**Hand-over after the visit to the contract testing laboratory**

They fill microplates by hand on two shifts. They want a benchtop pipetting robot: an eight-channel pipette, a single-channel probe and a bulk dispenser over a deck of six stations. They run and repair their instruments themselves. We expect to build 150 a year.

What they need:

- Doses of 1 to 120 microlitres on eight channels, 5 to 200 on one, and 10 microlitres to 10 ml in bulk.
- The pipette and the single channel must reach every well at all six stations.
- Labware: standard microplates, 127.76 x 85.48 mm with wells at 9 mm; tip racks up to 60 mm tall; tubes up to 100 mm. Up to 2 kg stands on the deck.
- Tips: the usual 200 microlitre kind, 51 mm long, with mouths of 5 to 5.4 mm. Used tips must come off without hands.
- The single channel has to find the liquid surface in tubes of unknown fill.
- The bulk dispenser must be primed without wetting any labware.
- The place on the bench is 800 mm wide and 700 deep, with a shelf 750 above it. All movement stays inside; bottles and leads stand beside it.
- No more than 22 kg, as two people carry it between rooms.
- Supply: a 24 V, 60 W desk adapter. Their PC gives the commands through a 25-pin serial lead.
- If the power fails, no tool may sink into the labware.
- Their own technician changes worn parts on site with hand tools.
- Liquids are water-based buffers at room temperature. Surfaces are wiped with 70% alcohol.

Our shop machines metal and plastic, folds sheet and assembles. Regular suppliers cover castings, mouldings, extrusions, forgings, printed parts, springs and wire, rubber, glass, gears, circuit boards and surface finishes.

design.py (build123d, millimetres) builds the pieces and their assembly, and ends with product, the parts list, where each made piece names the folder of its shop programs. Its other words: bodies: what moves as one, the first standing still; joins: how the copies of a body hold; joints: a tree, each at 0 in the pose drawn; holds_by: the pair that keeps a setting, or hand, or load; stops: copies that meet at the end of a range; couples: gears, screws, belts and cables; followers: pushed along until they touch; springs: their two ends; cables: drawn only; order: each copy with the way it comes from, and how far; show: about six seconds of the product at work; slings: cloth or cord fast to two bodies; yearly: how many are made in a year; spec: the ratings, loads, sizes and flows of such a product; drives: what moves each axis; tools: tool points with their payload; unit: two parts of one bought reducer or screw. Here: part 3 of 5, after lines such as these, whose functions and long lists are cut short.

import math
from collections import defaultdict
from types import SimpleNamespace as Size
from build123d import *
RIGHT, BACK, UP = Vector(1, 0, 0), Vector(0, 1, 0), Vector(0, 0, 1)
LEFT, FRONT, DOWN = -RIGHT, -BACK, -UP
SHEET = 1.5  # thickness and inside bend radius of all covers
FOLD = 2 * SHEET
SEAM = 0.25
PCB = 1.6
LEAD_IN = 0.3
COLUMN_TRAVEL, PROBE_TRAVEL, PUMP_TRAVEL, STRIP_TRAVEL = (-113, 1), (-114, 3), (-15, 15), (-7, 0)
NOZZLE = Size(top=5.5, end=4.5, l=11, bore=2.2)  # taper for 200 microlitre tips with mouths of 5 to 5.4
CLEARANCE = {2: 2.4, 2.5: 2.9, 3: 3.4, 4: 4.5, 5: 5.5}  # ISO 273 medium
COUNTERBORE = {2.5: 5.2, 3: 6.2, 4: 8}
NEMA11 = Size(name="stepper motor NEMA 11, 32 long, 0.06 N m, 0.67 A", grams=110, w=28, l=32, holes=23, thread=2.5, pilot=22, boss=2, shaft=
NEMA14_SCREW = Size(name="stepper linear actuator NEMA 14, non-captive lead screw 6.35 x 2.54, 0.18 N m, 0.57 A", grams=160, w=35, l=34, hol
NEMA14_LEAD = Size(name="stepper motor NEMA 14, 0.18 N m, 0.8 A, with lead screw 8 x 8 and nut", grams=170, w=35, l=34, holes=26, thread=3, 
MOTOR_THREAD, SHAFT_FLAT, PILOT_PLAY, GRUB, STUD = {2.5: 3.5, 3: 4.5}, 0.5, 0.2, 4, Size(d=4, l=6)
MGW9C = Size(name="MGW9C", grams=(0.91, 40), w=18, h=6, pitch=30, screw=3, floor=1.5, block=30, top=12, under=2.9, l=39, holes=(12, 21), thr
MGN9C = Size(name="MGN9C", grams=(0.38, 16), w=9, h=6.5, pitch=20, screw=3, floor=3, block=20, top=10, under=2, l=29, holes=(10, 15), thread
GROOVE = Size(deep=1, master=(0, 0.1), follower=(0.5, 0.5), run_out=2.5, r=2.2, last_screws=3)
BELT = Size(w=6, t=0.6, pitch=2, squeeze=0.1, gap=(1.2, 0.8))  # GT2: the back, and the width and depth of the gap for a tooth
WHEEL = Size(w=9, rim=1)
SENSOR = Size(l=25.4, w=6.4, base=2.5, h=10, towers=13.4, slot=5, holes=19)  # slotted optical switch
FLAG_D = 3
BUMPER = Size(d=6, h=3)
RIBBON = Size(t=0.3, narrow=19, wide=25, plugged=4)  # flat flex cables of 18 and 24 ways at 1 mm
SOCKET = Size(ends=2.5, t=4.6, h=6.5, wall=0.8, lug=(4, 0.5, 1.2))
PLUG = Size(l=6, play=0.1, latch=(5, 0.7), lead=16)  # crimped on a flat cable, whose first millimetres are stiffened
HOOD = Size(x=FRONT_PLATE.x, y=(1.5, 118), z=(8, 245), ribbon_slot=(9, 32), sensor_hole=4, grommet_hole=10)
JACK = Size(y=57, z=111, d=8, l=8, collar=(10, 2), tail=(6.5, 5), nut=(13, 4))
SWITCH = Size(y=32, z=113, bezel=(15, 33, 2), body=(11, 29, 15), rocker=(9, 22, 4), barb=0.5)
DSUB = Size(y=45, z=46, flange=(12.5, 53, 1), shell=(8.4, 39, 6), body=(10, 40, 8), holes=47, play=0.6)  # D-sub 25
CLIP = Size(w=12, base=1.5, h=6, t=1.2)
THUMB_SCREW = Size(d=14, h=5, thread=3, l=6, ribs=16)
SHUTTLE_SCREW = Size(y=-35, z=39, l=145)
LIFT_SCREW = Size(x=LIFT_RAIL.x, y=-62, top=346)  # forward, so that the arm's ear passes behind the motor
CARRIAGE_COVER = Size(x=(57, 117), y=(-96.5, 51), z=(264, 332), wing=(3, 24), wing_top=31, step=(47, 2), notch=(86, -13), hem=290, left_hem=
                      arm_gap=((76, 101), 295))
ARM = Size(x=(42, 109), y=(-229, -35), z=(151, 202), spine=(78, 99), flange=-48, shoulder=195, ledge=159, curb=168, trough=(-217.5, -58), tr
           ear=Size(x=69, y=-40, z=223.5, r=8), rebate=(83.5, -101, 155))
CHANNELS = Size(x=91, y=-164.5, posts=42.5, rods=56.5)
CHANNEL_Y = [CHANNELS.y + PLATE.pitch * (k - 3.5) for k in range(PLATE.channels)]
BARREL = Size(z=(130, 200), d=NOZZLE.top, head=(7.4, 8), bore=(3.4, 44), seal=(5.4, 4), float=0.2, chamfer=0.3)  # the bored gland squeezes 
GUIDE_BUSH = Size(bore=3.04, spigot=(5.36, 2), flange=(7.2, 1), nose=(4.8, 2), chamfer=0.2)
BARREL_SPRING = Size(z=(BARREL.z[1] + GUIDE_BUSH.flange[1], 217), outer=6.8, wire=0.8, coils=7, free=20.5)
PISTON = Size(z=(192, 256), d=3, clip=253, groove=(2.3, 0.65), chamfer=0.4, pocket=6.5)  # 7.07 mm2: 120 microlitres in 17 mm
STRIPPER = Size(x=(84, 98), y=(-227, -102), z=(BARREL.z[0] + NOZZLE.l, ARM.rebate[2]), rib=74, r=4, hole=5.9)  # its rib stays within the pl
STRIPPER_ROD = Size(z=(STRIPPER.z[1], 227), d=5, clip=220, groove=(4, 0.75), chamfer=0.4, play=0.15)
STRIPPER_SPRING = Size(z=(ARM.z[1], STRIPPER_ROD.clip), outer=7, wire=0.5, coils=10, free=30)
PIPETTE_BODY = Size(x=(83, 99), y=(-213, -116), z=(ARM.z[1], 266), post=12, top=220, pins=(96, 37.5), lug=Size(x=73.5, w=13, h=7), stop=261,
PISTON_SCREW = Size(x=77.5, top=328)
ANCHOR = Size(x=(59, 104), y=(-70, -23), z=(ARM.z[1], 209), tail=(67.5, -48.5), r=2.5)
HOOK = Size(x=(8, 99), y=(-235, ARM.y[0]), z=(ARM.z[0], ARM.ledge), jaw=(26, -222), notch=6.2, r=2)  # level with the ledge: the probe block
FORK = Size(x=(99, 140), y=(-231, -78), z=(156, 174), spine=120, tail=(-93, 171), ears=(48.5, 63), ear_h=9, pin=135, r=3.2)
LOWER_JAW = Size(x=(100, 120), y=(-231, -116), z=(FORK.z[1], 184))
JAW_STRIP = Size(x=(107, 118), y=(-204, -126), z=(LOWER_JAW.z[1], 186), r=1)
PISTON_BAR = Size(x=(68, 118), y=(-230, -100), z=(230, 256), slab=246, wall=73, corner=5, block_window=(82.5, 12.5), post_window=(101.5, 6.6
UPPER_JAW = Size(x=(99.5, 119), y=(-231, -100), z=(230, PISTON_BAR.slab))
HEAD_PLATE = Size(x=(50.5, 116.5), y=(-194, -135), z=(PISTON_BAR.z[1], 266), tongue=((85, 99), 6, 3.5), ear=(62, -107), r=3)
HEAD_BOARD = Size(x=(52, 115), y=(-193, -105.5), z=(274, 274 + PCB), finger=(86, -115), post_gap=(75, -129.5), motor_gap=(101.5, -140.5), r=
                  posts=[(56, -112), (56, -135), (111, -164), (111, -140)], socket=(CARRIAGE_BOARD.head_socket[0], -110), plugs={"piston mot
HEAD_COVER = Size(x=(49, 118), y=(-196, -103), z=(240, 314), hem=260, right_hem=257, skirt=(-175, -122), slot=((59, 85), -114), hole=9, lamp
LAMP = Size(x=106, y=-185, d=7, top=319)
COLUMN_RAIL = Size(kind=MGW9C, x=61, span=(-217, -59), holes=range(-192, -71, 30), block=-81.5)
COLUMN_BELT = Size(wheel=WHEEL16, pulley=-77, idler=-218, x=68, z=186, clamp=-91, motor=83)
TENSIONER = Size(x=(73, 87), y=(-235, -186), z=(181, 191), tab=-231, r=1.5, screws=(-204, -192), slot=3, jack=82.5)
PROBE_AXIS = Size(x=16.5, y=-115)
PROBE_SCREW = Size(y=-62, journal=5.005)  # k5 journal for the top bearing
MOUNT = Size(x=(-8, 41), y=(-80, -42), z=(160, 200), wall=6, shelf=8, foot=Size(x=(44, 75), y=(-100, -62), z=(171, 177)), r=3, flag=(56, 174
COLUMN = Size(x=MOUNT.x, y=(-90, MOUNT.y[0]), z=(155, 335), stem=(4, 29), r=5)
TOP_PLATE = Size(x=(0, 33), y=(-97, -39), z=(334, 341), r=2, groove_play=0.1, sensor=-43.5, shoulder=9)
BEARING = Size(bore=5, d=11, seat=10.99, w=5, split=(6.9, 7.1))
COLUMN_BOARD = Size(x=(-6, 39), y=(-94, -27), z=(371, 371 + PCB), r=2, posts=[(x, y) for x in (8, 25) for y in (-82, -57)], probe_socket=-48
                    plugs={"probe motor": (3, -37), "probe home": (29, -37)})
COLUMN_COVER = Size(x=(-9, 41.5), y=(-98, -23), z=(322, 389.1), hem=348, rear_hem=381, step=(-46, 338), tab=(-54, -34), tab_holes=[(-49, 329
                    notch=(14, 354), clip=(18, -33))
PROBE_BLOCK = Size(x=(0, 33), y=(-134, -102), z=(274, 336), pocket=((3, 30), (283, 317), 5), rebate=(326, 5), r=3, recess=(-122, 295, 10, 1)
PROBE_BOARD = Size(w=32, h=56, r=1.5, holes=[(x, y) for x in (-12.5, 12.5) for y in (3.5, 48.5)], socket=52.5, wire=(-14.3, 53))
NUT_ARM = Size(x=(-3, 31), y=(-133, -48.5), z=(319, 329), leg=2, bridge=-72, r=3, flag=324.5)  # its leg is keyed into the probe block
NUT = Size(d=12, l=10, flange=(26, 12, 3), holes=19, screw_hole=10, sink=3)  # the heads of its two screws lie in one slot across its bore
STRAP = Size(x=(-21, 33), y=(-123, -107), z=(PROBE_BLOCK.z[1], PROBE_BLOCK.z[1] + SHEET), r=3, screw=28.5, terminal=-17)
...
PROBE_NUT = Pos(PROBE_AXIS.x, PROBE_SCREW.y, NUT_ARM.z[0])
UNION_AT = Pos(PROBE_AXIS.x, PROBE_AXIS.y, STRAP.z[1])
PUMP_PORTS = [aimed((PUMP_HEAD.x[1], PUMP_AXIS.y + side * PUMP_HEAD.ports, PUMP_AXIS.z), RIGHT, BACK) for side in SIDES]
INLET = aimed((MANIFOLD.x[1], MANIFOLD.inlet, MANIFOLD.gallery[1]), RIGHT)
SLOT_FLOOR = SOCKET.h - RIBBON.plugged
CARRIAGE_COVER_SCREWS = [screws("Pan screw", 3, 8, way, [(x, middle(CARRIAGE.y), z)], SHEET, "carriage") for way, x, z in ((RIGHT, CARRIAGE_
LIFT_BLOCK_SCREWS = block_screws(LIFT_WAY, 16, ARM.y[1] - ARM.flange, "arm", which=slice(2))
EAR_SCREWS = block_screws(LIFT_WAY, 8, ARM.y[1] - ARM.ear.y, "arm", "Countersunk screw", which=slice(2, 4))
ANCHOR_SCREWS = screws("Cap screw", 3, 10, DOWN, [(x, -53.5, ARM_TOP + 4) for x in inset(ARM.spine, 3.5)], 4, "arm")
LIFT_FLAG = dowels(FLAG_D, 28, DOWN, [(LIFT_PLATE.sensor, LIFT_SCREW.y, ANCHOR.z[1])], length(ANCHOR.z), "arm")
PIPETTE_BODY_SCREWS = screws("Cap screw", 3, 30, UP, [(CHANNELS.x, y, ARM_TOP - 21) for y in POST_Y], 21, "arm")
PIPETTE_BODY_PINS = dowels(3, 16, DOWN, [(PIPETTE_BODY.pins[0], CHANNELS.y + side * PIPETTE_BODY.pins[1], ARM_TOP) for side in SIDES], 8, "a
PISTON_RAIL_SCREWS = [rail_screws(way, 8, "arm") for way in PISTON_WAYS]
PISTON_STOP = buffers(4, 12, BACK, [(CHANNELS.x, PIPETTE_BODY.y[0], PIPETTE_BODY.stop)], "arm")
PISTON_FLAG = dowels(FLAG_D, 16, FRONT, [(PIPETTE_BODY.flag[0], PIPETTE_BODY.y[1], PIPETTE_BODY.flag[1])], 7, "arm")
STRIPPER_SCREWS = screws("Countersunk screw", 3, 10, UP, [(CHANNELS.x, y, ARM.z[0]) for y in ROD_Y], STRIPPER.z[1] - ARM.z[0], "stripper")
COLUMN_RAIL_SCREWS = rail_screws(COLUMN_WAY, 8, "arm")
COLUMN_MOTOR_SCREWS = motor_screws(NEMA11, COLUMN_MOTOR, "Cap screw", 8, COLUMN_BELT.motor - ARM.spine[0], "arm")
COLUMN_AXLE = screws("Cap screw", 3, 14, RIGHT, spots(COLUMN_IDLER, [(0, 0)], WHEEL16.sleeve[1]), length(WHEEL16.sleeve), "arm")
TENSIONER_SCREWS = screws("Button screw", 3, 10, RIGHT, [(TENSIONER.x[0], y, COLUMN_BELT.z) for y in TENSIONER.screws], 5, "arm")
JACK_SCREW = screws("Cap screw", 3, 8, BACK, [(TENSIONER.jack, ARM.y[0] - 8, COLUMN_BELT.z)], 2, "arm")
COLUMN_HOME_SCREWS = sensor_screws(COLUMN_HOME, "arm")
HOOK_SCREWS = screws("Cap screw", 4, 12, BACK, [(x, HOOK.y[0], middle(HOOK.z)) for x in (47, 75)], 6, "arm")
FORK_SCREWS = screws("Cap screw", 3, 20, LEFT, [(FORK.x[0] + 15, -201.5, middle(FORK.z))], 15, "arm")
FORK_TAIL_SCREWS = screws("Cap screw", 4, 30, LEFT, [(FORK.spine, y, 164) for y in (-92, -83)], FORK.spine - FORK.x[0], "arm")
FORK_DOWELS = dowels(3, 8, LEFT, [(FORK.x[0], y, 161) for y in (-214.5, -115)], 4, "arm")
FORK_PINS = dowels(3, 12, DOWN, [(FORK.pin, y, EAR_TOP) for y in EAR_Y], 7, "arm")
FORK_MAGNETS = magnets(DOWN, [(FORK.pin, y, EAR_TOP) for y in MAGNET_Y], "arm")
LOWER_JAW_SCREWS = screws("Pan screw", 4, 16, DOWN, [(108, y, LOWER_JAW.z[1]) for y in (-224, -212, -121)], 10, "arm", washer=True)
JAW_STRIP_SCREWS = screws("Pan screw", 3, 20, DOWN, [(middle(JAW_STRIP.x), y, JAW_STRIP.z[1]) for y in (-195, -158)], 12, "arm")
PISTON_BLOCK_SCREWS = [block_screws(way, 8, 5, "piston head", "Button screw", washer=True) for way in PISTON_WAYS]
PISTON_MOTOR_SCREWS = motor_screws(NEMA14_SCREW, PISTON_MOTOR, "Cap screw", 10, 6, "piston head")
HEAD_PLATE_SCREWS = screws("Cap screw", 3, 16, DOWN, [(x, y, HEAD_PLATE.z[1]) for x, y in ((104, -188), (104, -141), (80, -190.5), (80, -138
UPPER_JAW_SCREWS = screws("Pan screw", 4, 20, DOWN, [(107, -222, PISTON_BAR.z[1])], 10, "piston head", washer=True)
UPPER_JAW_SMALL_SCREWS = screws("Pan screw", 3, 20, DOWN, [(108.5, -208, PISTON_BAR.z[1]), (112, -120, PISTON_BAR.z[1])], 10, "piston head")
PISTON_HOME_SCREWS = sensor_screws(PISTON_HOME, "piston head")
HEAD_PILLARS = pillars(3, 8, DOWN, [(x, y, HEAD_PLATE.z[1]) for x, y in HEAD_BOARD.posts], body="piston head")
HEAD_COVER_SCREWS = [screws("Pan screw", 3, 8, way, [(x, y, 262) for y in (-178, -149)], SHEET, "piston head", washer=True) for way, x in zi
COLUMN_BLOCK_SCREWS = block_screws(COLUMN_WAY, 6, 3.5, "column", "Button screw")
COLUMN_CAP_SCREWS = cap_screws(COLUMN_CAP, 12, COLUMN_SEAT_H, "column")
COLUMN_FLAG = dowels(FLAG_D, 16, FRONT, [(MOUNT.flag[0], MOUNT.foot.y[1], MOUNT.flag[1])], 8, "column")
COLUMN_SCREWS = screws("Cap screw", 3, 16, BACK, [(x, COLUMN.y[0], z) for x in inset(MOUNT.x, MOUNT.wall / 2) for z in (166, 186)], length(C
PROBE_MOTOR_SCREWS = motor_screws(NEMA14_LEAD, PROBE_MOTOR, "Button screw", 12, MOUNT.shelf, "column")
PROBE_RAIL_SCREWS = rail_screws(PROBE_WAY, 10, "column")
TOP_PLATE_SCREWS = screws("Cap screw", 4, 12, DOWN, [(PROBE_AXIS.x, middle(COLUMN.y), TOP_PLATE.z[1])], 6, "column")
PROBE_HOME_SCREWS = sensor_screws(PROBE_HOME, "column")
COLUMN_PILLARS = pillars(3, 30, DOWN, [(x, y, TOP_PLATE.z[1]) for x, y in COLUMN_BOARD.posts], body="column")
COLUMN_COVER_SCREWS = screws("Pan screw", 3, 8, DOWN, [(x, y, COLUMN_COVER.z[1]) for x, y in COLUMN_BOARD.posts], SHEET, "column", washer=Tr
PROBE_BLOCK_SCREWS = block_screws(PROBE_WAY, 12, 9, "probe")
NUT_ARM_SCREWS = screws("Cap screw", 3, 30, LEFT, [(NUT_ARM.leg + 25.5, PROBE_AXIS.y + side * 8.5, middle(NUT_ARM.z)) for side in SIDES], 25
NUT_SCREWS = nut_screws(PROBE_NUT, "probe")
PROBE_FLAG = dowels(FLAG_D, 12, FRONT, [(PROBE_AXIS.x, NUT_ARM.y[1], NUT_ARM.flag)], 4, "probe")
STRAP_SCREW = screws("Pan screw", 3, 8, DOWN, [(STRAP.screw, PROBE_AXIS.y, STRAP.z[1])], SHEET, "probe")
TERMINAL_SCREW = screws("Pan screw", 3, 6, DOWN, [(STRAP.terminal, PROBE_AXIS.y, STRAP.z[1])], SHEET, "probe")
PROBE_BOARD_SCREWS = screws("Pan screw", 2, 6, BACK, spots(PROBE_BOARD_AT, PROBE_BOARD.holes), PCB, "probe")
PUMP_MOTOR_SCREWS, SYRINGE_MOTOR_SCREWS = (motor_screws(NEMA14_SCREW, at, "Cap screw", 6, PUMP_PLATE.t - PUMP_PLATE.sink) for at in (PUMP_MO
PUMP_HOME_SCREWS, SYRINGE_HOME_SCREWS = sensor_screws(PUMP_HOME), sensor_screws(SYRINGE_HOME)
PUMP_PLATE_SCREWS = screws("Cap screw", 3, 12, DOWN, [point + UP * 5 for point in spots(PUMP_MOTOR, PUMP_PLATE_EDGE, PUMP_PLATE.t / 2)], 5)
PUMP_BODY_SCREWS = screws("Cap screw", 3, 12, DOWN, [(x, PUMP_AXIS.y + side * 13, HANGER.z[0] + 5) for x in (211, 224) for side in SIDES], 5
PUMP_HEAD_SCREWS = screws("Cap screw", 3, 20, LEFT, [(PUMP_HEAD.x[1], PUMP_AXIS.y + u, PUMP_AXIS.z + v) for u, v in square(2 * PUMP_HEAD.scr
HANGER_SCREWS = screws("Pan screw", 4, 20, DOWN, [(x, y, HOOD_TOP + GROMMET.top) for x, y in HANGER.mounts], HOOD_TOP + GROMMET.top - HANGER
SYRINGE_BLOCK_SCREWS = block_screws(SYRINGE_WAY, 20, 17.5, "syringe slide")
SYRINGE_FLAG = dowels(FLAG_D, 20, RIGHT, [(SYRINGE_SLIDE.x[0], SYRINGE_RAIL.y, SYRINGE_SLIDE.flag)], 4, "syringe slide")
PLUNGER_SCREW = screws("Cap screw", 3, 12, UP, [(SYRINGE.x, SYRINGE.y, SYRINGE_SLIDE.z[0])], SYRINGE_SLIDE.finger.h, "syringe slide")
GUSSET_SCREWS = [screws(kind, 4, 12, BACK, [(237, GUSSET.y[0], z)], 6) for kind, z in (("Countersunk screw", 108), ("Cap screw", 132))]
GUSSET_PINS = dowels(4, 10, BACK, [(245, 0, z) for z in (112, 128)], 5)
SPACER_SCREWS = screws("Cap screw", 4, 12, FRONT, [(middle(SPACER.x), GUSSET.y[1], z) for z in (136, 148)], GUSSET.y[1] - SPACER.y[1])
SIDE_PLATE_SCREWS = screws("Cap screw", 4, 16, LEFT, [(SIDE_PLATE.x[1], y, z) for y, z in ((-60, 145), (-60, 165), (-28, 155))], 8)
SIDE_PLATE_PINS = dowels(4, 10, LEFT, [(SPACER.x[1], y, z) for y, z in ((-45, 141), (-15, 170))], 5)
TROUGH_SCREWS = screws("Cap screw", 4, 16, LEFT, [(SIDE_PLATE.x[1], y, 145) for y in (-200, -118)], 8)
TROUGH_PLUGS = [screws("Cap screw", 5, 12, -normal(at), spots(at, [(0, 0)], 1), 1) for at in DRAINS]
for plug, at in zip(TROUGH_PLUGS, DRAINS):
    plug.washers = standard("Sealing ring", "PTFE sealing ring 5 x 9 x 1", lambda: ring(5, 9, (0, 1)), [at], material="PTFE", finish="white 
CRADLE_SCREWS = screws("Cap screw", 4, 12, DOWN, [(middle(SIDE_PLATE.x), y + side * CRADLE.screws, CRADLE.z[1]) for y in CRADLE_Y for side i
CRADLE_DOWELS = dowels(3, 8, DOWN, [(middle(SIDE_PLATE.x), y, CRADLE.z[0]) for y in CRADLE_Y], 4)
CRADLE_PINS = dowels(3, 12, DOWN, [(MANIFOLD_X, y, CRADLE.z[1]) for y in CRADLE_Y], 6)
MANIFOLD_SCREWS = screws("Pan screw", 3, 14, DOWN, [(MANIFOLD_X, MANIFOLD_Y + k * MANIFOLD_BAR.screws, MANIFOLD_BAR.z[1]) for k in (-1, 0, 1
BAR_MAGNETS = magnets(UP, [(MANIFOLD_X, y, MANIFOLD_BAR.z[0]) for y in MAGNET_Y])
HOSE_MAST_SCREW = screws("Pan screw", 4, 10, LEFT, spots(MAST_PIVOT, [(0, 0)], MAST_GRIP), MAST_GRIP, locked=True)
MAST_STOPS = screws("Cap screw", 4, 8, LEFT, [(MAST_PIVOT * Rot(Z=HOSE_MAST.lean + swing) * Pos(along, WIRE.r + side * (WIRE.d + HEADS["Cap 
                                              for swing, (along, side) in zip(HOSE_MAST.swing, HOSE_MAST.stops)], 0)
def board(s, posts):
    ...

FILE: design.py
def make_carriage_cover():
    s, top = CARRIAGE_COVER, CARRIAGE_COVER.z[1]
    (left, right), (front, rear), (near, far), wing = inset(s.x, FOLD), inset(s.y, FOLD), inset(s.y, SHEET + SEAM), s.wing[0] + FOLD
    (notch, wall_end), (gap, arch) = s.notch, s.arm_gap
    with BuildPart() as cover, datum(s):
        profile("z", (top - SHEET, top), [(left, front), (right, front), (right, rear), (wing, rear), (wing, s.wing_top), (s.step[0], s.wing_top), s.step,
                                          (notch, s.step[1]), s.notch, (left, wall_end)])
        skirt("y", s.y[0], -1, top, (left, right), [*level((s.x[0], gap[0]), s.hem), *level(gap, arch), *level((gap[1], s.x[1]), s.hem)])
        skirt("y", s.y[1], 1, top, (wing, right), level((s.wing[0], s.x[1]), s.left_hem))
        skirt("x", s.x[0], -1, top, (front, wall_end), level((near, wall_end), s.left_hem))
        skirt("x", s.wing[0], -1, top, (s.wing_top, rear), level((s.wing[1], far), s.left_hem))
        skirt("x", s.x[1], 1, top, (front, rear), [(near, s.hem), (s.ear[0], s.hem), (s.ear[0], s.z[0], 3), (s.ear[1], s.z[0], 3), (s.ear[1], s.ribbon_gap), (far, s.ribbon_gap)])
        holes([(LIFT_SCREW.x, LIFT_SCREW.y, top)], DOWN, s.hole, SHEET)
        clear(*CARRIAGE_COVER_SCREWS)
    return cover.part


# Arm and eight-channel pipette

def channel_points(z):
    return [(CHANNELS.x, y, z) for y in CHANNEL_Y]


def make_arm():
    s, ear, motor = ARM, ARM.ear, COLUMN_MOTOR.position
    gap, (wall, end, ceiling) = about(motor.Y, NEMA11.w + 2 * s.motor_gap), s.rebate
    with BuildPart() as arm, datum(s):
        profile("x", (s.x[0], s.spine[0]), [(s.y[0], s.z[0]), (s.y[1], s.z[0]), (s.y[1], s.shoulder), (s.flange, s.shoulder), (s.flange, s.curb, s.root), (s.y[0], s.curb)])
        pocket((s.x[0] - 2 * s.trough_r, s.spine[0]), s.trough, (s.ledge, s.curb), s.trough_r)
        block((s.x[0], COLUMN_RAIL.x - MGW9C.w / 2), inset(s.trough, s.lip), (s.ledge, s.ledge + GROOVE.deep))
        block(s.spine, s.y, s.z)
        block((s.spine[1], s.x[1]), (s.flange, s.y[1]), s.z)
        profile("x", (ear.x, s.x[1]), [(s.flange, s.curb), (s.y[1], s.curb), (s.y[1], ear.z), (ear.y, ear.z), (ear.y, s.z[1], ear.r), (s.flange, s.z[1])])
        pocket((motor.X, s.spine[1]), gap, (motor.Z - length(gap) / 2, s.z[1] + 2 * s.r), s.r, "x")
        pocket((wall, s.x[1]), (s.y[0] - 2 * s.root, end), (s.z[0], ceiling), s.root)
        holes([motor], LEFT, NEMA11.pilot + PILOT_PLAY, motor.X - s.spine[0])
        holes(channel_points(s.z[1]), DOWN, BARREL.d + BARREL.float, length(s.z))
        holes(channel_points(s.z[1]), DOWN, BARREL.head[0] + BARREL.float, s.z[1] - BARREL.z[1] + BARREL.head[1], LEAD_IN)
        holes([(CHANNELS.x, y, s.z[1]) for y in ROD_Y], DOWN, STRIPPER_ROD.d + STRIPPER_ROD.play, length(s.z), LEAD_IN)
        clear(PIPETTE_BODY_SCREWS, sink=length(s.z) - PIPETTE_BODY_SCREWS.grip)
        clear(LIFT_BLOCK_SCREWS, EAR_SCREWS, COLUMN_MOTOR_SCREWS)
        tap(COLUMN_RAIL_SCREWS, through=s.ledge - s.z[0])
        tap(COLUMN_HOME_SCREWS, through=s.y[1] - s.flange)
        tap(ANCHOR_SCREWS, TENSIONER_SCREWS, HOOK_SCREWS, FORK_SCREWS, FORK_TAIL_SCREWS)
        ream(PIPETTE_BODY_PINS, FORK_DOWELS)
    return arm.part


def make_screw_anchor():
    s = ANCHOR
    with BuildPart() as anchor, datum(s):
        profile("z", s.z, [(s.x[0], s.y[0]), (s.x[1], s.y[0]), (s.x[1], s.tail[1]), (*s.tail, s.r), (s.tail[0], s.y[1]), (s.x[0], s.y[1])])
        holes([(LIFT_SCREW.x, LIFT_SCREW.y, s.z[1])], DOWN, STUD.d, length(s.z))
        clear(ANCHOR_SCREWS, sink=3)
        ream(LIFT_FLAG, run_on=0)
    return anchor.part


def nozzle_taper():
    return [(NOZZLE.bore / 2, 0), (NOZZLE.end / 2 - 0.2, 0), (NOZZLE.end / 2, 0.4), (NOZZLE.top / 2, NOZZLE.l)]


def make_barrel():
    s, top = BARREL, length(BARREL.z)
    head, neck, gland = s.head[0] / 2, top - s.head[1], s.seal[0] / 2
    with BuildPart() as barrel:
        turned([*nozzle_taper(), (s.d / 2, neck), (head, neck), (head, top), (gland + s.chamfer, top), (gland, top - 2 * s.chamfer), (gland, top - s.seal[1]),
                (s.bore[0] / 2, top - s.seal[1]), (s.bore[0] / 2, top - s.bore[1]), (NOZZLE.bore / 2, top - s.bore[1] - 0.3)])
    return barrel.part


def guide_bush_outline():
    """From the nose, which stands in the spring, to the spigot, which closes the gland."""
    s, seat = GUIDE_BUSH, GUIDE_BUSH.spigot[1] + GUIDE_BUSH.flange[1]
    top, (nose, flange, spigot) = seat + s.nose[1], (d / 2 for d, high in (s.nose, s.flange, s.spigot))
    return [(nose - s.chamfer, top), (nose, top - s.chamfer), (nose, seat), (flange, seat), (flange, s.spigot[1]), (spigot, s.spigot[1]), (spigot, 0)]


def make_guide_bush():
    s, outline = GUIDE_BUSH, guide_bush_outline()
    top = outline[0][1]
    with BuildPart() as bush:
        turned([*outline, (s.bore / 2, 0), (s.bore / 2, top - s.chamfer), (s.bore / 2 + s.chamfer, top)])
    return bush.part


def grooved_rod(s):
    """A rod with chamfered ends and the groove of a DIN 6799 clip."""
    r, c, top, low = s.d / 2, s.chamfer, length(s.z), s.clip - s.z[0]
    turned([(0, 0), (r - c, 0), (r, c), (r, low), (s.groove[0] / 2, low), (s.groove[0] / 2, low + s.groove[1]), (r, low + s.groove[1]), (r, top - c), (r - c, top), (0, top)])


def make_piston():
    with BuildPart() as piston:
        grooved_rod(PISTON)
    return piston.part


def make_stripper_rod():
    with BuildPart() as rod:
        grooved_rod(STRIPPER_ROD)
        threads([(0, 0, 0)], UP, STRIPPER_SCREWS.d, STRIPPER_SCREWS.length - STRIPPER_SCREWS.grip)
    return rod.part


def make_barrel_spring():
    s = BARREL_SPRING
    return ring(s.outer - 2 * s.wire, s.outer, (0, length(s.z)))


def make_stripper_spring():
    s = STRIPPER_SPRING
    return ring(s.outer - 2 * s.wire, s.outer, (0, length(s.z)))


def make_stripper():
    s = STRIPPER
    with BuildPart() as plate, datum(s):
        block(s.x, s.y, (ARM.z[0], s.z[1]), s.r)
        block(s.x, about(CHANNELS.y, s.rib), s.z, s.r)
        holes(channel_points(s.z[0]), UP, s.hole, length(s.z))
        clear(STRIPPER_SCREWS)
    return plate.part


def make_pipette_body():
    s, lug = PIPETTE_BODY, about(CHANNELS.y, PIPETTE_BODY.lug.w)
    with BuildPart() as body, datum(s):
        block(s.x, s.y, s.z)
        pocket(s.x, inset(s.y, s.post), (s.top, s.z[1]))
        block((s.lug.x, s.x[0]), lug, (s.z[0], s.z[0] + s.lug.h))
        block((s.x[0] - GROOVE.deep, s.x[0]), (s.y[0], POST_Y[0] - MGN9C.w / 2), s.z)  # the front rail's shoulder
        holes(channel_points(s.z[0]), UP, BARREL.head[0] + BARREL.float, BARREL_SPRING.z[1] - s.z[0], LEAD_IN)
        holes(channel_points(s.z[0]), UP, CLEARANCE[3], s.top - s.z[0])
        holes([(PISTON_SCREW.x, CHANNELS.y, s.z[0])], UP, STUD.d, s.lug.h)
        tap(PIPETTE_BODY_SCREWS, PISTON_STOP, *PISTON_RAIL_SCREWS)
        ream(PISTON_FLAG)
        slip(PIPETTE_BODY_PINS)
    return body.part


def make_tip_hook():
    s, notch = HOOK, about(PROBE_AXIS.x, HOOK.notch)
    with BuildPart() as hook, datum(s):
        profile("z", s.z, [(s.x[0], s.y[0]), (s.x[1], s.y[0]), (s.x[1], s.y[1]), (s.jaw[0], s.y[1], s.r), s.jaw, (s.x[0], s.jaw[1])])
        slots("z", s.z, [(middle(notch), PROBE_AXIS.y + COLUMN_TRAVEL[0] + s.notch)], s.notch, 2 * s.notch, 90)
        clear(HOOK_SCREWS)
    return hook.part


def make_tensioner():
    s = TENSIONER
    with BuildPart() as slider, datum(s):
        block((s.x[0], ARM.spine[0]), s.y, s.z)
        block(s.x, (s.y[0], s.tab), s.z)
        slots("x", (s.x[0], ARM.spine[0]), [(y, COLUMN_BELT.z) for y in s.screws], CLEARANCE[3], s.slot)
        tap(COLUMN_AXLE, JACK_SCREW, through=ARM.spine[0] - s.x[0])
    return slider.part


def make_manifold_fork():
    s, (step, low) = FORK, FORK.tail
    front, rear = (sorted(MANIFOLD_Y + side * out for out in s.ears) for side in SIDES)
    with BuildPart() as fork, datum(s):
        profile("x", (s.x[0], s.spine), [(s.y[0], s.z[0]), (s.y[1], s.z[0]), (s.y[1], low), (step, low), (step, s.z[1]), (s.y[0], s.z[1])])
        profile("z", (s.z[0], EAR_TOP), [(s.x[0], front[0]), (s.x[1], front[0]), (s.x[1], front[1]), (s.spine, front[1], s.r), (s.spine, rear[0], s.r),
                                         (s.x[1], rear[0]), (s.x[1], rear[1]), (s.spine, rear[1], s.r), (s.spine, s.y[1]), (s.x[0], s.y[1])])
        clear(FORK_SCREWS, sink=s.spine - s.x[0] - FORK_SCREWS.grip)
        clear(FORK_TAIL_SCREWS)
        tap(LOWER_JAW_SCREWS, JAW_STRIP_SCREWS)
        ream(FORK_PINS, run_on=2)
        slip(FORK_DOWELS)
        magnet_seats(FORK_MAGNETS)
    return fork.part


def make_lower_jaw():
    s = LOWER_JAW
    with BuildPart() as jaw, datum(s):
        block(s.x, s.y, s.z)
        clear(LOWER_JAW_SCREWS, JAW_STRIP_SCREWS)
    return jaw.part


def make_jaw_strip():
    s = JAW_STRIP
    with BuildPart() as strip, datum(s):
        block(s.x, s.y, s.z, s.r)
        clear(JAW_STRIP_SCREWS)
    return strip.part


def make_piston_bar():
    s, slab = PISTON_BAR, (PISTON_BAR.slab, PISTON_BAR.z[1])
    (step, wide), (end, narrow) = s.block_window, s.post_window
    with BuildPart() as bar, datum(s):
        profile("z", s.z, [(s.x[0], s.y[0] + s.corner), (s.x[0] + s.corner, s.y[0]), (s.x[1], s.y[0]), (s.x[1], s.y[1]), (s.x[0], s.y[1])])
        pocket((s.wall, s.x[1]), s.y, (s.z[0], s.slab))
        for y in POST_Y:
            profile("z", slab, [(s.wall, y - wide, s.r), (step, y - wide, s.r), (step, y - narrow), (end, y - narrow, s.r),
                                (end, y + narrow, s.r), (step, y + narrow), (step, y + wide, s.r), (s.wall, y + wide, s.r)], Mode.SUBTRACT)
        holes([(PISTON_SCREW.x, CHANNELS.y, s.slab)], UP, s.screw_hole, length(slab))
        holes(channel_points(s.z[1]), DOWN, PISTON.d + LEAD_IN, length(slab))
        holes(channel_points(s.z[1]), DOWN, PISTON.pocket, s.z[1] - PISTON.clip)
        clear(UPPER_JAW_SCREWS, UPPER_JAW_SMALL_SCREWS, *PISTON_BLOCK_SCREWS)
        tap(HEAD_PLATE_SCREWS, PISTON_HOME_SCREWS, through=length(slab))
    return bar.part


def make_upper_jaw():
    s = UPPER_JAW
    with BuildPart() as jaw, datum(s):
        block(s.x, s.y, s.z)
        tap(UPPER_JAW_SCREWS, UPPER_JAW_SMALL_SCREWS, through=length(s.z))
    return jaw.part


def make_head_plate():
    s, ((left, right), reach, thick) = HEAD_PLATE, HEAD_PLATE.tongue
    with BuildPart() as plate, datum(s):
        profile("z", s.z, [(s.x[0], s.y[0]), (s.x[1], s.y[0]), (s.x[1], s.y[1]), (s.ear[0], s.y[1], s.r), (*s.ear, s.r), (s.x[0], s.ear[1], s.r)])
        profile("z", (s.z[0], s.z[0] + thick), [(s.x[0], s.y[0]), (left, s.y[0], s.r), (left, s.y[0] - reach), (right, s.y[0] - reach), (right, s.y[0], s.r), (s.x[1], s.y[0]),
                                                (s.x[1], s.y[1]), (right, s.y[1], s.r), (right, s.y[1] + reach), (left, s.y[1] + reach), (left, s.y[1], s.r), (s.x[0], s.y[1])])
        holes([PISTON_MOTOR.position], DOWN, NEMA14_SCREW.pilot + PILOT_PLAY, NEMA14_SCREW.boss + 0.5)
        holes([PISTON_MOTOR.position], DOWN, PISTON_BAR.screw_hole, length(s.z))
        clear(PISTON_MOTOR_SCREWS, sink=4)
        clear(HEAD_PLATE_SCREWS)
        tap(HEAD_PILLARS, through=length(s.z))
        tap(*HEAD_COVER_SCREWS)
    return plate.part


def make_head_board():
    s = HEAD_BOARD
    with BuildPart() as pcb, datum(s):
        profile("z", s.z, [(x, y, s.r) for x, y in ((s.x[0], s.y[1]), (s.finger[0], s.y[1]), s.finger, (s.post_gap[0], s.finger[1]), s.post_gap, (s.x[1], s.post_gap[1]),
                                                    (s.x[1], s.y[0]), (s.motor_gap[0], s.y[0]), s.motor_gap, (s.x[0], s.motor_gap[1]))])
        holes([(x, y, s.z[0]) for x, y in s.posts], UP, 3.2, PCB)
    return pcb.part


def box_cover(s, front_hem, rear_hem, left_hem, right_hem):
    """A top with four walls; the side walls' hems are lists of corners between their ends."""
    across, along, (near, far), top = inset(s.x, FOLD), inset(s.y, FOLD), inset(s.y, SHEET + SEAM), s.z[1]
    block(across, along, (top - SHEET, top))
    skirt("y", s.y[0], -1, top, across, level(s.x, front_hem))
    skirt("y", s.y[1], 1, top, across, level(s.x, rear_hem))
    for face, outward, hem in ((s.x[0], -1, left_hem), (s.x[1], 1, right_hem)):
        skirt("x", face, outward, top, along, [(near, hem[0]), *hem[1:-1], (far, hem[-1])])


def make_head_cover():
    """The flat cable's slot is open down to the hem, so that the cover goes on over the plugged cable."""
    s, (slot, slot_end) = HEAD_COVER, HEAD_COVER.slot
    drop = s.hem - s.z[0]
    with BuildPart() as cover, datum(s):
        box_cover(s, s.hem, s.hem, [s.hem, (s.skirt[0] - drop * 0.75, s.hem), (s.skirt[0], s.z[0]), (s.skirt[1], s.z[0]), (s.skirt[1] + drop * 0.75, s.hem), s.hem], [s.right_hem] * 2)
        pocket(slot, (slot_end, s.y[1]), s.z)
        holes([(PISTON_SCREW.x, CHANNELS.y, s.z[1])], DOWN, s.hole, SHEET)
        holes([(LAMP.x, LAMP.y, s.z[1])], DOWN, s.lamp_hole, SHEET)
        clear(*HEAD_COVER_SCREWS)
    return cover.part


# Single-channel column and probe

def make_column_mount():
    s, foot, shelf = MOUNT, MOUNT.foot, MOUNT.z[1] - MOUNT.shelf
    with BuildPart() as mount, datum(s):
        block(s.x, s.y, s.z)
        profile("z", foot.z, [(s.x[0], s.y[0]), (foot.x[0], s.y[0], s.r), (foot.x[0], foot.y[0]), (foot.x[1], foot.y[0]), (foot.x[1], foot.y[1]), (s.x[1], foot.y[1], s.r), (s.x[1], s.y[1]), (s.x[0], s.y[1])])
        pocket(inset(s.x, s.wall), s.y, (s.z[0], shelf))
        holes([PROBE_MOTOR.position], UP, NEMA14_LEAD.pilot + PILOT_PLAY, NEMA14_LEAD.boss + 0.5)
        holes([PROBE_MOTOR.position], UP, NUT.screw_hole, s.shelf)
        clear(PROBE_MOTOR_SCREWS)
        clear(COLUMN_BLOCK_SCREWS, sink=s.sink)
        for seat in (seat for seat in COLUMN_BLOCK_SCREWS.seats if seat.X > COLUMN_RAIL.x):  # these counterbores run out at the foot's edge
            pocket((seat.X, foot.x[1]), about(seat.Y, COUNTERBORE[3]), (seat.Z, foot.z[1]))
        tap(COLUMN_CAP_SCREWS, through=length(foot.z))
        tap(COLUMN_SCREWS)
        ream(COLUMN_FLAG)
    return mount.part


def make_column():
    s, shoulder = COLUMN, MOUNT.z[1]
    with BuildPart() as column, datum(s):
        profile("y", s.y, [(s.x[0], s.z[0]), (s.x[1], s.z[0]), (s.x[1], shoulder), (s.stem[1], shoulder, s.r), (s.stem[1], s.z[1]), (s.stem[0], s.z[1]), (s.stem[0], shoulder, s.r), (s.x[0], shoulder)])
        rail_groove(PROBE_WAY)
        tap(PROBE_RAIL_SCREWS, through=length(s.y))
        tap(TOP_PLATE_SCREWS)
        clear(COLUMN_SCREWS)
    return column.part


def make_column_top():
    s, axis = TOP_PLATE, (PROBE_AXIS.x, PROBE_SCREW.y, TOP_PLATE.z[0])
    with BuildPart() as plate, datum(s):
        block(s.x, s.y, s.z, s.r)
        pocket(s.x, about(middle(COLUMN.y), length(COLUMN.y) + 2 * s.groove_play), (s.z[0], COLUMN.z[1]))
        holes([axis], UP, BEARING.seat, BEARING.w, LEAD_IN)
        holes([axis], UP, s.shoulder, length(s.z))
        clear(TOP_PLATE_SCREWS)
        tap(COLUMN_PILLARS, PROBE_HOME_SCREWS, through=length(s.z))
    return plate.part


def make_column_board():
    with BuildPart() as pcb, datum(COLUMN_BOARD):
        board(COLUMN_BOARD, COLUMN_BOARD.posts)
    return pcb.part


def make_column_cover():
    s, (step, low) = COLUMN_COVER, COLUMN_COVER.step
    left_hem = [s.hem, (step, s.hem), (step, low), (s.tab[0], low), (s.tab[0], s.z[0], 3), (s.tab[1], s.z[0], 3), (s.tab[1], low), low]
    with BuildPart() as cover, datum(s):
        box_cover(s, s.hem, s.rear_hem, left_hem, [s.hem] * 2)
        pocket(about(PROBE_AXIS.x, s.slot[0]), about(COLUMN_BOARD.probe_socket + 1, s.slot[1]), (s.z[1] - SHEET, s.z[1]), 1)
        pocket(about(PROBE_AXIS.x, s.notch[0]), (s.y[0], s.y[0] + SHEET), (s.hem, s.notch[1]))
        holes([(s.x[0], y, z) for y, z in s.tab_holes], RIGHT, CLEARANCE[3], SHEET)
        clear(COLUMN_COVER_SCREWS)
    return cover.part


def probe_keyway(mode=Mode.SUBTRACT):
    """Its walls take the thrust and the moment of the nut arm, whose screws only hold it in."""
    s = PROBE_BLOCK
    block((s.x[0], NUT_ARM.leg), s.y, (NUT_ARM.z[0], NUT_ARM.z[1] + s.key_play), mode=mode)


def probe_rebate():
    """Room for the socket of the probe's board."""
    s = PROBE_BLOCK
    pocket(s.x, (s.y[0], s.y[0] + s.rebate[1]), (s.rebate[0], s.z[1]))


def make_probe_block():
    s, (across, high, deep) = PROBE_BLOCK, PROBE_BLOCK.pocket
    axis = (PROBE_AXIS.x, PROBE_AXIS.y, s.z[1])
    with BuildPart() as holder, datum(s):
        block(s.x, s.y, s.z)
        pocket(inset(across, -1), (s.y[0], s.y[0] + deep), (high[0], high[1] + 1.5), s.r, "y")
        probe_rebate()
        probe_keyway()
        holes([(s.x[0], *s.recess[:2])], RIGHT, *s.recess[2:])
        threads([axis], DOWN, UNION.thread, UNION.l - SHEET)
        holes([axis], DOWN, PROBE_TUBE.d + PROBE_TUBE.play, length(s.z))
        clear(PROBE_BLOCK_SCREWS, sink=length(s.y) - PROBE_BLOCK_SCREWS.grip)
        clear(NUT_ARM_SCREWS, sink=s.x[1] - NUT_ARM.leg - NUT_ARM_SCREWS.grip)
        tap(STRAP_SCREW, PROBE_BOARD_SCREWS)
    return holder.part


def make_probe_board():
    s = PROBE_BOARD
    with BuildPart() as pcb:
        block(about(0, s.w), (0, s.h), (0, PCB), s.r)
        holes([(x, y, 0) for x, y in s.holes], UP, 2.2, PCB)
    return pcb.part


def make_nut_arm():
    s = NUT_ARM
    with BuildPart() as arm, datum(s):
        profile("z", s.z, [(s.x[0], s.y[0]), (s.leg, s.y[0]), (s.leg, s.bridge, s.r), (s.x[1], s.bridge, s.r), (s.x[1], s.y[1], s.r), (s.x[0], s.y[1], s.r)])
        holes([PROBE_NUT.position], UP, NUT.d + PILOT_PLAY, length(s.z))
        slots("z", (s.z[1] - NUT.sink, s.z[1]), [(PROBE_AXIS.x, PROBE_SCREW.y)], COUNTERBORE[3], NUT.holes)
        clear(NUT_SCREWS)
        tap(NUT_ARM_SCREWS, through=s.leg - s.x[0])
        ream(PROBE_FLAG)
    return arm.part


def make_probe_strap():
    s = STRAP
    with BuildPart() as strap, datum(s):
        block(s.x, s.y, s.z, s.r)
        holes([UNION_AT.position], DOWN, UNION.thread + 0.4, SHEET)
        clear(STRAP_SCREW, TERMINAL_SCREW)
    return strap.part


def union_stud():
    """From the stud's end to the shoulder of the hexagon."""
    s, (relief, wide) = UNION, UNION.relief
    return [(s.thread / 2 - s.chamfer, 0), (s.thread / 2, s.chamfer), (s.thread / 2, s.l - wide), (relief / 2, s.l - wide), (relief / 2, s.l)]


def make_probe_union():
    s, top = UNION, UNION.l + UNION.h
    with BuildPart() as union:
        turned([(0, 0), *union_stud(), (0, s.l)])
        hexagon(s.af, (s.l, top))
        holes([(0, 0, 0)], UP, s.bore, top)
        holes([(0, 0, 0)], UP, PROBE_TUBE.d + s.braze, s.socket, LEAD_IN)
        threads([(0, 0, top)], DOWN, HOSE_NUT.thread, HOSE_NUT.l)
    return union.part


def make_probe_tube():
    s = PROBE_TUBE
    return ring(s.d - 2 * s.wall, s.d, (0, length(s.z)))


def make_probe_nozzle():
    s, top, socket = PROBE_NOZZLE, length(PROBE_NOZZLE.z), (PROBE_TUBE.d + PROBE_NOZZLE.glue) / 2
    with BuildPart() as nozzle:
        turned([*nozzle_taper(), (s.d / 2, top), (socket + s.chamfer, top), (socket, top - s.chamfer), (socket, top - s.socket), (NOZZLE.bore / 2, top - s.socket)])
        for z in s.grooves:
            add(ring(s.groove[0], s.d, about(z, s.groove[1])), mode=Mode.SUBTRACT)
    return nozzle.part


# Pumps

def make_pump_motor_plate():
    s, across = PUMP_PLATE, about(0, PUMP_PLATE.w)
    with BuildPart() as plate:
        profile("z", (0, s.t), [(s.span[0], across[0], s.r), (s.span[1], across[0]), (s.span[1], across[1]), (s.span[0], across[1], s.r)])
        holes([(0, 0, 0)], UP, NEMA14_SCREW.pilot + PILOT_PLAY, s.t)
        with datum(PUMP_MOTOR):
            clear(PUMP_MOTOR_SCREWS, sink=s.sink)
            tap(PUMP_HOME_SCREWS, through=s.t)
            tap(PUMP_PLATE_SCREWS)
    return plate.part


def make_pump_hanger():
    s = HANGER
    with BuildPart() as hanger, datum(s):
        block(s.x, s.y, s.z, s.r)
        clear(PUMP_PLATE_SCREWS, PUMP_BODY_SCREWS, sink=3)
        tap(HANGER_SCREWS, through=length(s.z))
    return hanger.part


def pump_slot(z, mode=Mode.SUBTRACT):
    """Keeps the piston from turning; the stroke ends on the bore's floor and on the head."""
    slots("z", z, [(PUMP_PISTON.pin, PUMP_AXIS.y)], PUMP_BODY.slot, length(PUMP_TRAVEL) + 1, mode=mode)


def make_pump_body():
    s, (window, wide, deep) = PUMP_BODY, PUMP_BODY.window
    mouth = (s.x[1], PUMP_AXIS.y, PUMP_AXIS.z)
    with BuildPart() as body, datum(s):
        block(s.x, s.y, s.z)
        holes([mouth], LEFT, s.screw_hole, length(s.x))
        holes([mouth], LEFT, PUMP_CYLINDER.bore + s.play, length(PUMP_PISTON.x) + length(PUMP_TRAVEL))
        holes([mouth], LEFT, PUMP_CYLINDER.d + s.play, length(PUMP_CYLINDER.x))
        pocket(window, about(PUMP_AXIS.y, wide), (s.z[1] - deep, s.z[1]), s.r)
        pump_slot((s.z[0], PUMP_AXIS.z))
        tap(PUMP_BODY_SCREWS, PUMP_HEAD_SCREWS)
    return body.part

def make_pump_cylinder():
    """The bore has a lead-in for the piston's seal at each end."""
    s, top, bore = PUMP_CYLINDER, length(PUMP_CYLINDER.x), PUMP_CYLINDER.bore / 2
    seat = top - s.seal[1]
    with BuildPart() as cylinder:
        turned([(bore + s.chamfer, 0), (s.d / 2 - s.chamfer, 0), (s.d / 2, s.chamfer), (s.d / 2, top), (s.seal[0] / 2, top), (s.seal[0] / 2, seat),
                (bore + s.chamfer, seat), (bore, seat - 3 * s.chamfer), (bore, 3 * s.chamfer)])
    return cylinder.part


def make_pump_piston():
    s, top, r = PUMP_PISTON, length(PUMP_PISTON.x), PUMP_PISTON.d / 2
    groove = about(s.seal - s.x[0], s.groove[1])
    with BuildPart() as piston:
        turned([(0, 0), (r, 0), (r, groove[0]), (s.groove[0] / 2, groove[0]), (s.groove[0] / 2, groove[1]), (r, groove[1]), (r, top - s.chamfer), (r - s.chamfer, top), (0, top)])
        threads([(0, 0, 0)], UP, STUD.d, s.stud)
        holes([(-r, 0, s.pin - s.x[0])], RIGHT, FLAG_D + s.glue, s.pin_depth)
    return piston.part


def make_pump_head():
    s, ports = PUMP_HEAD, [at.position for at in PUMP_PORTS]
    with BuildPart() as head, datum(s):
        block(s.x, s.y, s.z, s.r, "x")
        holes(ports, LEFT, CHECK_VALVE.thread, length(s.x))
        clear(PUMP_HEAD_SCREWS)
    return head.part


def make_syringe_slide():
    s, finger = SYRINGE_SLIDE, about(SYRINGE.y, SYRINGE_SLIDE.finger.w)
    with BuildPart() as slide, datum(s):
        block(s.x, s.y, s.z)
        profile("z", (s.z[0], FINGER_TOP), [(s.x[0], finger[0]), (s.finger.x, finger[0], 3), (s.finger.x, finger[1], 3), (s.x[1], finger[1], 3), (s.x[1], s.y[1]), (s.x[0], s.y[1])])
        threads([(SYRINGE_DRIVE_X, SYRINGE_RAIL.y, s.z[1])], DOWN, STUD.d, STUD.l)
        clear(SYRINGE_BLOCK_SCREWS, sink=2.5)
        clear(PLUNGER_SCREW)
        ream(SYRINGE_FLAG)
    return slide.part


# Trough and manifold

def make_trough_gusset():
    s = GUSSET
    with BuildPart() as gusset, datum(s):
        profile("y", s.y, [(s.x[0], s.z[0], s.r), (s.heel[0], s.z[0]), (s.x[1], s.heel[1]), (s.x[1], s.z[1]), (SPACER.x[0], s.z[1]), (s.x[0], s.nose)])
        pocket(SPACER.x, SPACER.y, s.z)
        clear(*GUSSET_SCREWS, SPACER_SCREWS)
        slip(GUSSET_PINS)
    return gusset.part


def make_trough_spacer():
    s = SPACER
    with BuildPart() as spacer, datum(s):
        block(s.x, s.y, s.z)
        tap(SIDE_PLATE_SCREWS, through=length(s.x))
        tap(SPACER_SCREWS)
        ream(SIDE_PLATE_PINS, run_on=5)
    return spacer.part


def make_trough_arm():
    s, ((start, end), floor) = SIDE_PLATE, SIDE_PLATE.dip
    with BuildPart() as plate, datum(s):
        profile("x", s.x, [(s.y[0], s.z[0], s.r), (s.y[1], s.z[0]), (s.y[1], s.z[1]), (end, s.z[1]), (end, floor, s.r), (start, floor, s.r), (start, s.z[1]), (s.y[0], s.z[1])])
        clear(SIDE_PLATE_SCREWS, TROUGH_SCREWS)
        tap(HOSE_MAST_SCREW, MAST_STOPS, through=length(s.x))
        threads([(middle(s.x), y, s.z[1]) for y in s.spare_holes], DOWN, 3, 3)
        tap(CRADLE_SCREWS)
        ream(CRADLE_DOWELS)
        slip(SIDE_PLATE_PINS, run_on=3)
    return plate.part


def cradle(y):
    return Size(x=CRADLE.x, y=about(y, CRADLE.head[1]), z=CRADLE.z)


def make_manifold_cradle():
    s, y = cradle(CRADLE_Y[0]), CRADLE_Y[0]
    neck, arm = s.x[1] - CRADLE.head[0], about(y, CRADLE.w)
    with BuildPart() as rest, datum(s):
        profile("z", s.z, [(s.x[0], arm[0]), (neck, arm[0], CRADLE.r), (neck, s.y[0]), (s.x[1], s.y[0]), (s.x[1], s.y[1]), (neck, s.y[1]), (neck, arm[1], CRADLE.r), (s.x[0], arm[1])])
        block((neck, SIDE_PLATE.x[0]), s.y, (s.z[0] - CRADLE.lip, s.z[0]))  # lies against the trough arm, and with the dowel sets the cradle square
        clear(CRADLE_SCREWS)
        slip(CRADLE_DOWELS, run_on=2)
        ream(CRADLE_PINS, run_on=0)
    return rest.part


def make_trough():
    s, (across, along, deep) = TROUGH, TROUGH.well
    with BuildPart() as trough, datum(s):
        block(s.x, s.y, s.z, 2)
        pocket(across, along, (s.z[1] - deep, s.z[1]), s.r)
        tap(*TROUGH_PLUGS, through=along[0] - s.y[0])
        tap(TROUGH_SCREWS)
    return trough.part


def needle_points(z):
    return [(MANIFOLD_X, y - CHANNELS.y + MANIFOLD_Y, z) for y in CHANNEL_Y]


def make_manifold():
    s, (gallery, z) = MANIFOLD, MANIFOLD.gallery
    with BuildPart() as manifold, datum(s):
        block(s.x, s.y, s.z)
        holes([(MANIFOLD_X, s.y[0], z)], BACK, gallery, length(s.y))
        for y, way in zip(s.y, (BACK, FRONT)):
            threads([(MANIFOLD_X, y, z)], way, *s.plug)
        threads([INLET.position], LEFT, BARB.thread, length(s.x) / 2 + 0.5)
        holes(needle_points(s.z[0]), UP, NEEDLE.d + NEEDLE.glue, z - s.z[0])
        tap(MANIFOLD_SCREWS)
    return manifold.part


def make_needle():
    s = NEEDLE
    return ring(s.d - 2 * s.wall, s.d, (0, length(s.z)))


def make_manifold_bar():
    s = MANIFOLD_BAR
    with BuildPart() as bar, datum(s):
        block(s.x, s.y, s.z)
        for places, d in ((EAR_Y, s.lift_hole), (CRADLE_Y, s.park_hole)):
            holes([(MANIFOLD_X, y, s.z[0]) for y in places], UP, d, length(s.z), s.lead_in)
        magnet_seats(BAR_MAGNETS)
        clear(MANIFOLD_SCREWS)
    return bar.part


def wire_path(steps):
    """Starts along x, and bends toward y until it is turned."""
    at, heading, toward = Vector(), RIGHT, BACK
    with BuildLine() as path:
        for word, amount in steps:
            if word == "feed":
                at = Line(at, at + heading * amount) @ 1
            elif word == "turn":
                toward = toward.rotate(Axis((0, 0, 0), heading), amount)
            else:
                about_z, centre = Axis((0, 0, 0), heading.cross(toward)), at + toward * WIRE.r
                at = ThreePointArc(*[centre - toward.rotate(about_z, amount * k / 2) * WIRE.r for k in range(3)]) @ 1
                heading, toward = heading.rotate(about_z, amount), toward.rotate(about_z, amount)
    return path.wire()


def bent_wire(steps):
    with BuildPart() as wire:
        with BuildSketch(Plane.YZ):
            Circle(WIRE.d / 2)
        sweep(path=wire_path(steps))
    return wire.part


def make_tube_mast():
    return bent_wire(TUBE_MAST.steps)


def make_hose_mast():
    return bent_wire(HOSE_MAST.steps)


# Bought units

def motor_case(s):
    half, cut = s.w / 2, s.w / 10
    with BuildPart() as case:
        profile("z", (-s.l, 0), [(-half + cut, -half), (half - cut, -half), (half, -half + cut), (half, half - cut), (half - cut, half), (-half + cut, half), (-half, half - cut), (-half, -half + cut)])
        round_step(s.pilot, (0, s.boss))
        round_step(s.shaft + 0.1, (-s.l, s.boss), Mode.SUBTRACT)
        if s.flange:
            block(about(0, s.w), about(0, s.w), (-s.flange, 0), 4)
            round_step(s.shaft + 0.1, (-s.flange, 0), Mode.SUBTRACT)
            holes([(u, v, 0) for u, v in square(s.holes)], DOWN, 5.1, s.flange)
            holes([(u, v, -s.flange) for u, v in square(s.holes + 4)], DOWN, 16, s.l)
        else:
            holes([(u, v, 0) for u, v in square(s.holes)], DOWN, s.thread, MOTOR_THREAD[s.thread])
    return case.part


def motor_threads(s):
    return [thread(False, s.thread, (u, v, 0), (u, v, -MOTOR_THREAD[s.thread])) for u, v in square(s.holes)]


def motor_shaft(s):
    with BuildPart() as shaft:
        round_step(s.shaft, (-s.l, s.reach))
        pocket((s.shaft / 2 - SHAFT_FLAT, s.shaft), about(0, s.shaft), (s.boss + 1, s.reach))
    return shaft.part


def crests(d, start, end, pitch):
    """The outline of a rolled lead screw's thread between two heights."""
    return [point for k in range(int((end - start) / pitch)) for point in
            ((d / 2, start + k * pitch), (d / 2 - pitch / 4, start + (k + 0.3) * pitch), (d / 2, start + (k + 0.6) * pitch))]


def actuator_screw(long, threaded, stud):
    r = NEMA14_SCREW.shaft / 2
    with BuildPart() as lead_screw:
        turned([(0, -stud), (STUD.d / 2, -stud), (STUD.d / 2, 0), (r, 0), *crests(2 * r, 2, threaded, 2), (r, long - 0.5), (r - 0.5, long), (0, long)])
    return lead_screw.part


def make_probe_lead_screw():
    s, r, top = NEMA14_LEAD, NEMA14_LEAD.shaft / 2, TOP_PLATE.z[0] - PROBE_MOTOR.position.Z
    with BuildPart() as lead_screw:
        turned([(0, -s.l), (r, -s.l), *crests(s.shaft, MOUNT.shelf + 2, top - 4, 2.5), (r, top - 2), (BEARING.split[0] / 2, top - 2), (BEARING.split[0] / 2, top),
                (PROBE_SCREW.journal / 2, top), (PROBE_SCREW.journal / 2, top + BEARING.w + 0.5), (0, top + BEARING.w + 0.5)])
    return lead_screw.part


def make_shuttle_lead_screw():
    s, r, end = NEMA14_LEAD, NEMA14_LEAD.shaft / 2, SHUTTLE_SCREW.l
    with BuildPart() as lead_screw:
        turned([(0, -s.l), (r, -s.l), (r, end - 1), (r - 1, end), (0, end)])
    return lead_screw.part


def make_lead_nut():
    s = NUT
    with BuildPart() as lead_nut:
        round_step(s.d, (0, s.l))
        block(about(0, s.flange[0]), about(0, s.flange[1]), (-s.flange[2], 0), 4)
        round_step(NEMA14_LEAD.shaft + 0.1, (-s.flange[2], s.l), Mode.SUBTRACT)
        holes([(side * s.holes / 2, 0, 0) for side in SIDES], DOWN, 3, s.flange[2])
    return lead_nut.part


def rail(s):
    k = s.kind
    with BuildPart() as track:
        block((0, length(s.span)), about(0, k.w), (0, k.h))
        for side in SIDES:
            profile("x", (0, length(s.span)), [(side * k.w / 2, k.h - 1.2), (side * (k.w / 2 - 0.8), k.h - 2), (side * k.w / 2, k.h - 2.8)], Mode.SUBTRACT)
        centres = [(at - s.span[0], 0, k.floor) for at in s.holes]
        holes(centres, DOWN, CLEARANCE[k.screw], k.floor)
        holes(centres, UP, COUNTERBORE[k.screw], k.h)
    return track.part


def rail_block(k):
    with BuildPart() as runner:
        block(about(0, k.l), about(0, k.block - 0.6), (k.under, k.top - 0.3))
        block(about(0, k.holes[0] + 9), about(0, k.block), (k.under, k.top))
        pocket(about(0, k.l), about(0, k.w + 0.1), (0, k.h + 0.05))
        holes([(u, v, k.top) for u, v in square(*k.holes)], DOWN, 3, k.thread)
    return runner.part


def block_threads(k):
    return [thread(False, 3, (u, v, k.top), (u, v, k.top - k.thread)) for u, v in square(*k.holes)]


def wheel_rim(s, bore):
    edge, inner = WHEEL.w / 2, WHEEL.w / 2 - WHEEL.rim
    turned([(bore / 2, -edge), (s.flange / 2, -edge), (s.flange / 2, -inner), (s.r, -inner), (s.r, inner), (s.flange / 2, inner), (s.flange / 2, edge),
            (s.r - 1, edge), (s.r - 1, edge - 0.5), (bore / 2, edge - 0.5)])


def hub_middle(s):
    return -(WHEEL.w + s.hub_l) / 2


def pulley(s, bore):
    with BuildPart() as wheel:
        wheel_rim(s, bore)
        add(ring(bore, s.hub, about(hub_middle(s), s.hub_l)))
        holes([(0, 0, hub_middle(s))], RIGHT, 3, s.hub)
    return wheel.part


def pulley_threads(s, bore):
    return [thread(False, 3, (bore / 2, 0, hub_middle(s)), (s.hub / 2, 0, hub_middle(s)))]


def idler(s):
    with BuildPart() as wheel:
        wheel_rim(s, s.axle + 3.1)
    return wheel.part


def idler_race(s):
    return ring(s.axle + 0.1, s.axle + 3, s.sleeve)


def belt(s):
    run = abs(s.idler - s.pulley)
    with BuildPart() as loop:
        with BuildSketch(), Locations((run / 2, 0)):
            SlotCenterToCenter(run, 2 * (s.wheel.r + BELT.t))
            SlotCenterToCenter(run, 2 * s.wheel.r, mode=Mode.SUBTRACT)
        extrude(amount=BELT.w / 2, both=True)
    return loop.part


def make_home_switch():
    s = SENSOR
    with BuildPart() as switch:
        block(about(0, s.l), about(0, s.w), (0, s.base), 2)
        block(about(0, s.towers), about(0, s.w), (s.base, s.h))
        pocket(about(0, s.slot), about(0, s.w), (s.base, s.h))
        holes([(side * s.holes / 2, 0, 0) for side in SIDES], UP, CLEARANCE[3], s.base)
    return switch.part


def foot(s):
    with BuildPart() as pad:
        turned([(0, 0), (s.d / 2 - 2, 0), (s.d / 2, 3), (s.d / 2, s.h), (STUD.d / 2, s.h), (STUD.d / 2, s.h + STUD.l), (0, s.h + STUD.l)])
    return pad.part


def make_bumper():
    with BuildPart() as pad:
        turned([(0, 0), (BUMPER.d / 2, 0), (BUMPER.d / 2 - 0.5, -BUMPER.h), (0, -BUMPER.h)])
    return pad.part


def make_grommet():
    s, waist = GROMMET, HOOD.grommet_hole / 2
    with BuildPart() as grommet:
        turned([(s.bore / 2, -SHEET), (waist, -SHEET), (waist, 0), (s.d / 2, 0), (s.d / 2, s.top - 1.5), (s.d / 2 - 1.5, s.top), (s.bore / 2, s.top)])
    return grommet.part


def make_power_jack():
    s = JACK
    with BuildPart() as jack:
        turned([(0, -s.l - s.tail[1]), (s.tail[0] / 2, -s.l - s.tail[1]), (s.tail[0] / 2, -s.l), (s.d / 2, -s.l), (s.d / 2, 0), (s.collar[0] / 2, 0), (s.collar[0] / 2, s.collar[1]),
                (2.8, s.collar[1]), (2.8, -s.l + 1), (0, -s.l + 1)])
    return jack.part


def make_power_switch():
    s, (wide, high, deep) = SWITCH, SWITCH.body
    with BuildPart() as switch:
        block(about(0, high), about(0, wide), (-deep, 0))
        block(about(0, s.bezel[1]), about(0, s.bezel[0]), (0, s.bezel[2]), 1)
        profile("y", about(0, s.rocker[0]), [(-s.rocker[1] / 2, s.bezel[2]), (s.rocker[1] / 2, s.bezel[2]), (s.rocker[1] / 2, s.bezel[2] + s.rocker[2]), (0, s.bezel[2] + 1.5), (-s.rocker[1] / 2, s.bezel[2] + 1)])
        for side in SIDES:
            profile("y", about(0, wide / 2), [(side * high / 2, -SHEET), (side * (high / 2 + s.barb), -SHEET), (side * high / 2, -deep / 2)])
    return switch.part


def make_serial_socket():
    s = DSUB
    with BuildPart() as socket:
        block(about(0, s.flange[1]), about(0, s.flange[0]), (-s.flange[2], 0), 1)
        block(about(0, s.shell[1]), about(0, s.shell[0]), (0, s.shell[2]), 2.5)
        block(about(0, s.body[1]), about(0, s.body[0]), (-s.body[2], 0), 2.5)
        with Locations(*[(side * s.holes / 2, 0, -5) for side in SIDES]):
            Cylinder(2.75, 5, align=ON_END)
        holes([(side * s.holes / 2, 0, 0) for side in SIDES], DOWN, 3, 5)
        holes([(2.77 * (k - (count - 1) / 2), y, s.shell[2]) for count, y in ((13, 1.42), (12, -1.42)) for k in range(count)], DOWN, 1.2, 3)
    return socket.part


def make_tube_clip():
    s = CLIP
    with BuildPart() as clip:
        block(about(0, s.w), about(0, s.w), (0, s.base), 1)
        block(about(0, s.w / 2), (s.w / 2 - s.t, s.w / 2), (s.base, s.h))
        block(about(0, s.w / 2), about(0, s.w), (s.h - s.t, s.h))
    return clip.part


def make_cable_tie():
    s, band = TIE, about(0, TIE.w)
    loop = (-WIRE.d / 2, s.tube + s.inside / 2)
    with BuildPart() as tie:
        slots("z", band, [(middle(loop), 0)], s.inside + 2 * s.t, length(loop) - s.inside, mode=Mode.ADD)
        block((loop[0] - s.head, loop[0] - s.t / 2), about(0, s.head), about(0, s.head))
        slots("z", band, [(middle(loop), 0)], s.inside, length(loop) - s.inside)
    return tie.part


def make_thumb_screw():
    s = THUMB_SCREW
    with BuildPart() as knob:
        round_step(s.d, (0, s.h))
        round_step(s.thread, (-s.l, 0))
        with PolarLocations(s.d / 2 + 0.4, s.ribs):
            Cylinder(0.9, s.h, align=ON_END, mode=Mode.SUBTRACT)
    return knob.part


def ribbon_socket(wide):
    s, (lug, high, long), mouth = SOCKET, SOCKET.lug, RIBBON.plugged
    with BuildPart() as socket:
        block(about(0, wide + 2 * s.ends), about(0, s.t), (-SLOT_FLOOR, mouth))
        pocket(about(0, wide + 2 * (s.ends - s.wall)), about(0, s.t - 2 * s.wall), (0, mouth))
        profile("x", about(0, lug), [(s.t / 2, mouth), (s.t / 2, mouth - long), (s.t / 2 + high, mouth - long)])
    return socket.part


def ribbon_plug(wide):
    """Its latch springs over the socket's lug."""
    s, (latch, t), (_, high, long), mouth = SOCKET, PLUG.latch, SOCKET.lug, RIBBON.plugged
    top, side, hook = mouth + PLUG.l, s.t / 2, mouth - long
    arm = side + high + PLUG.play
    with BuildPart() as plug:
        block(about(0, wide + 2 * (s.ends - s.wall) - PLUG.play), about(0, s.t - 2 * s.wall - PLUG.play), (0, mouth))
        block(about(0, wide + 2 * s.ends), about(0, s.t), (mouth, top))
        profile("x", about(0, latch), [(side, top), (side, top - t), (arm, top - t), (arm, hook), (side + PLUG.play, hook), (arm, hook - long), (arm + t, hook - long), (arm + t, top)])
        pocket(about(0, wide), about(0, RIBBON.t), (0, top))
    return plug.part


def arched_ribbon(sockets, arch):
    """A flat cable from the floor of one socket to that of the other, through points in a plane across x."""
    (start, out), (end, back) = ((Vector(at.position.Y, at.position.Z), Vector(normal(at).Y, normal(at).Z)) for at in sockets)
    ends, shares = {"tangents": (out, -back), "tangent_scalars": (1, 1)}, [k / 20 for k in range(21)]
    with BuildPart() as ribbon, datum(Pos(sockets[0].position)):
        with BuildSketch() as strip:
            with BuildLine():
                centre = Spline(start + out * PLUG.lead, *arch, end + back * PLUG.lead, **ends, mode=Mode.PRIVATE)
                inner, outer = (Spline(*[centre @ k + UP.cross(centre % k) * side * RIBBON.t / 2 for k in shares], **ends) for side in SIDES)
                for k, stiffened in enumerate((out * PLUG.lead, back * PLUG.lead)):
                    Polyline(inner @ k, inner @ k - stiffened, outer @ k - stiffened, outer @ k)
            make_face()
        extruded(strip.sketch, "x", about(sockets[0].position.X, RIBBON.narrow), Mode.ADD)
    return ribbon.part
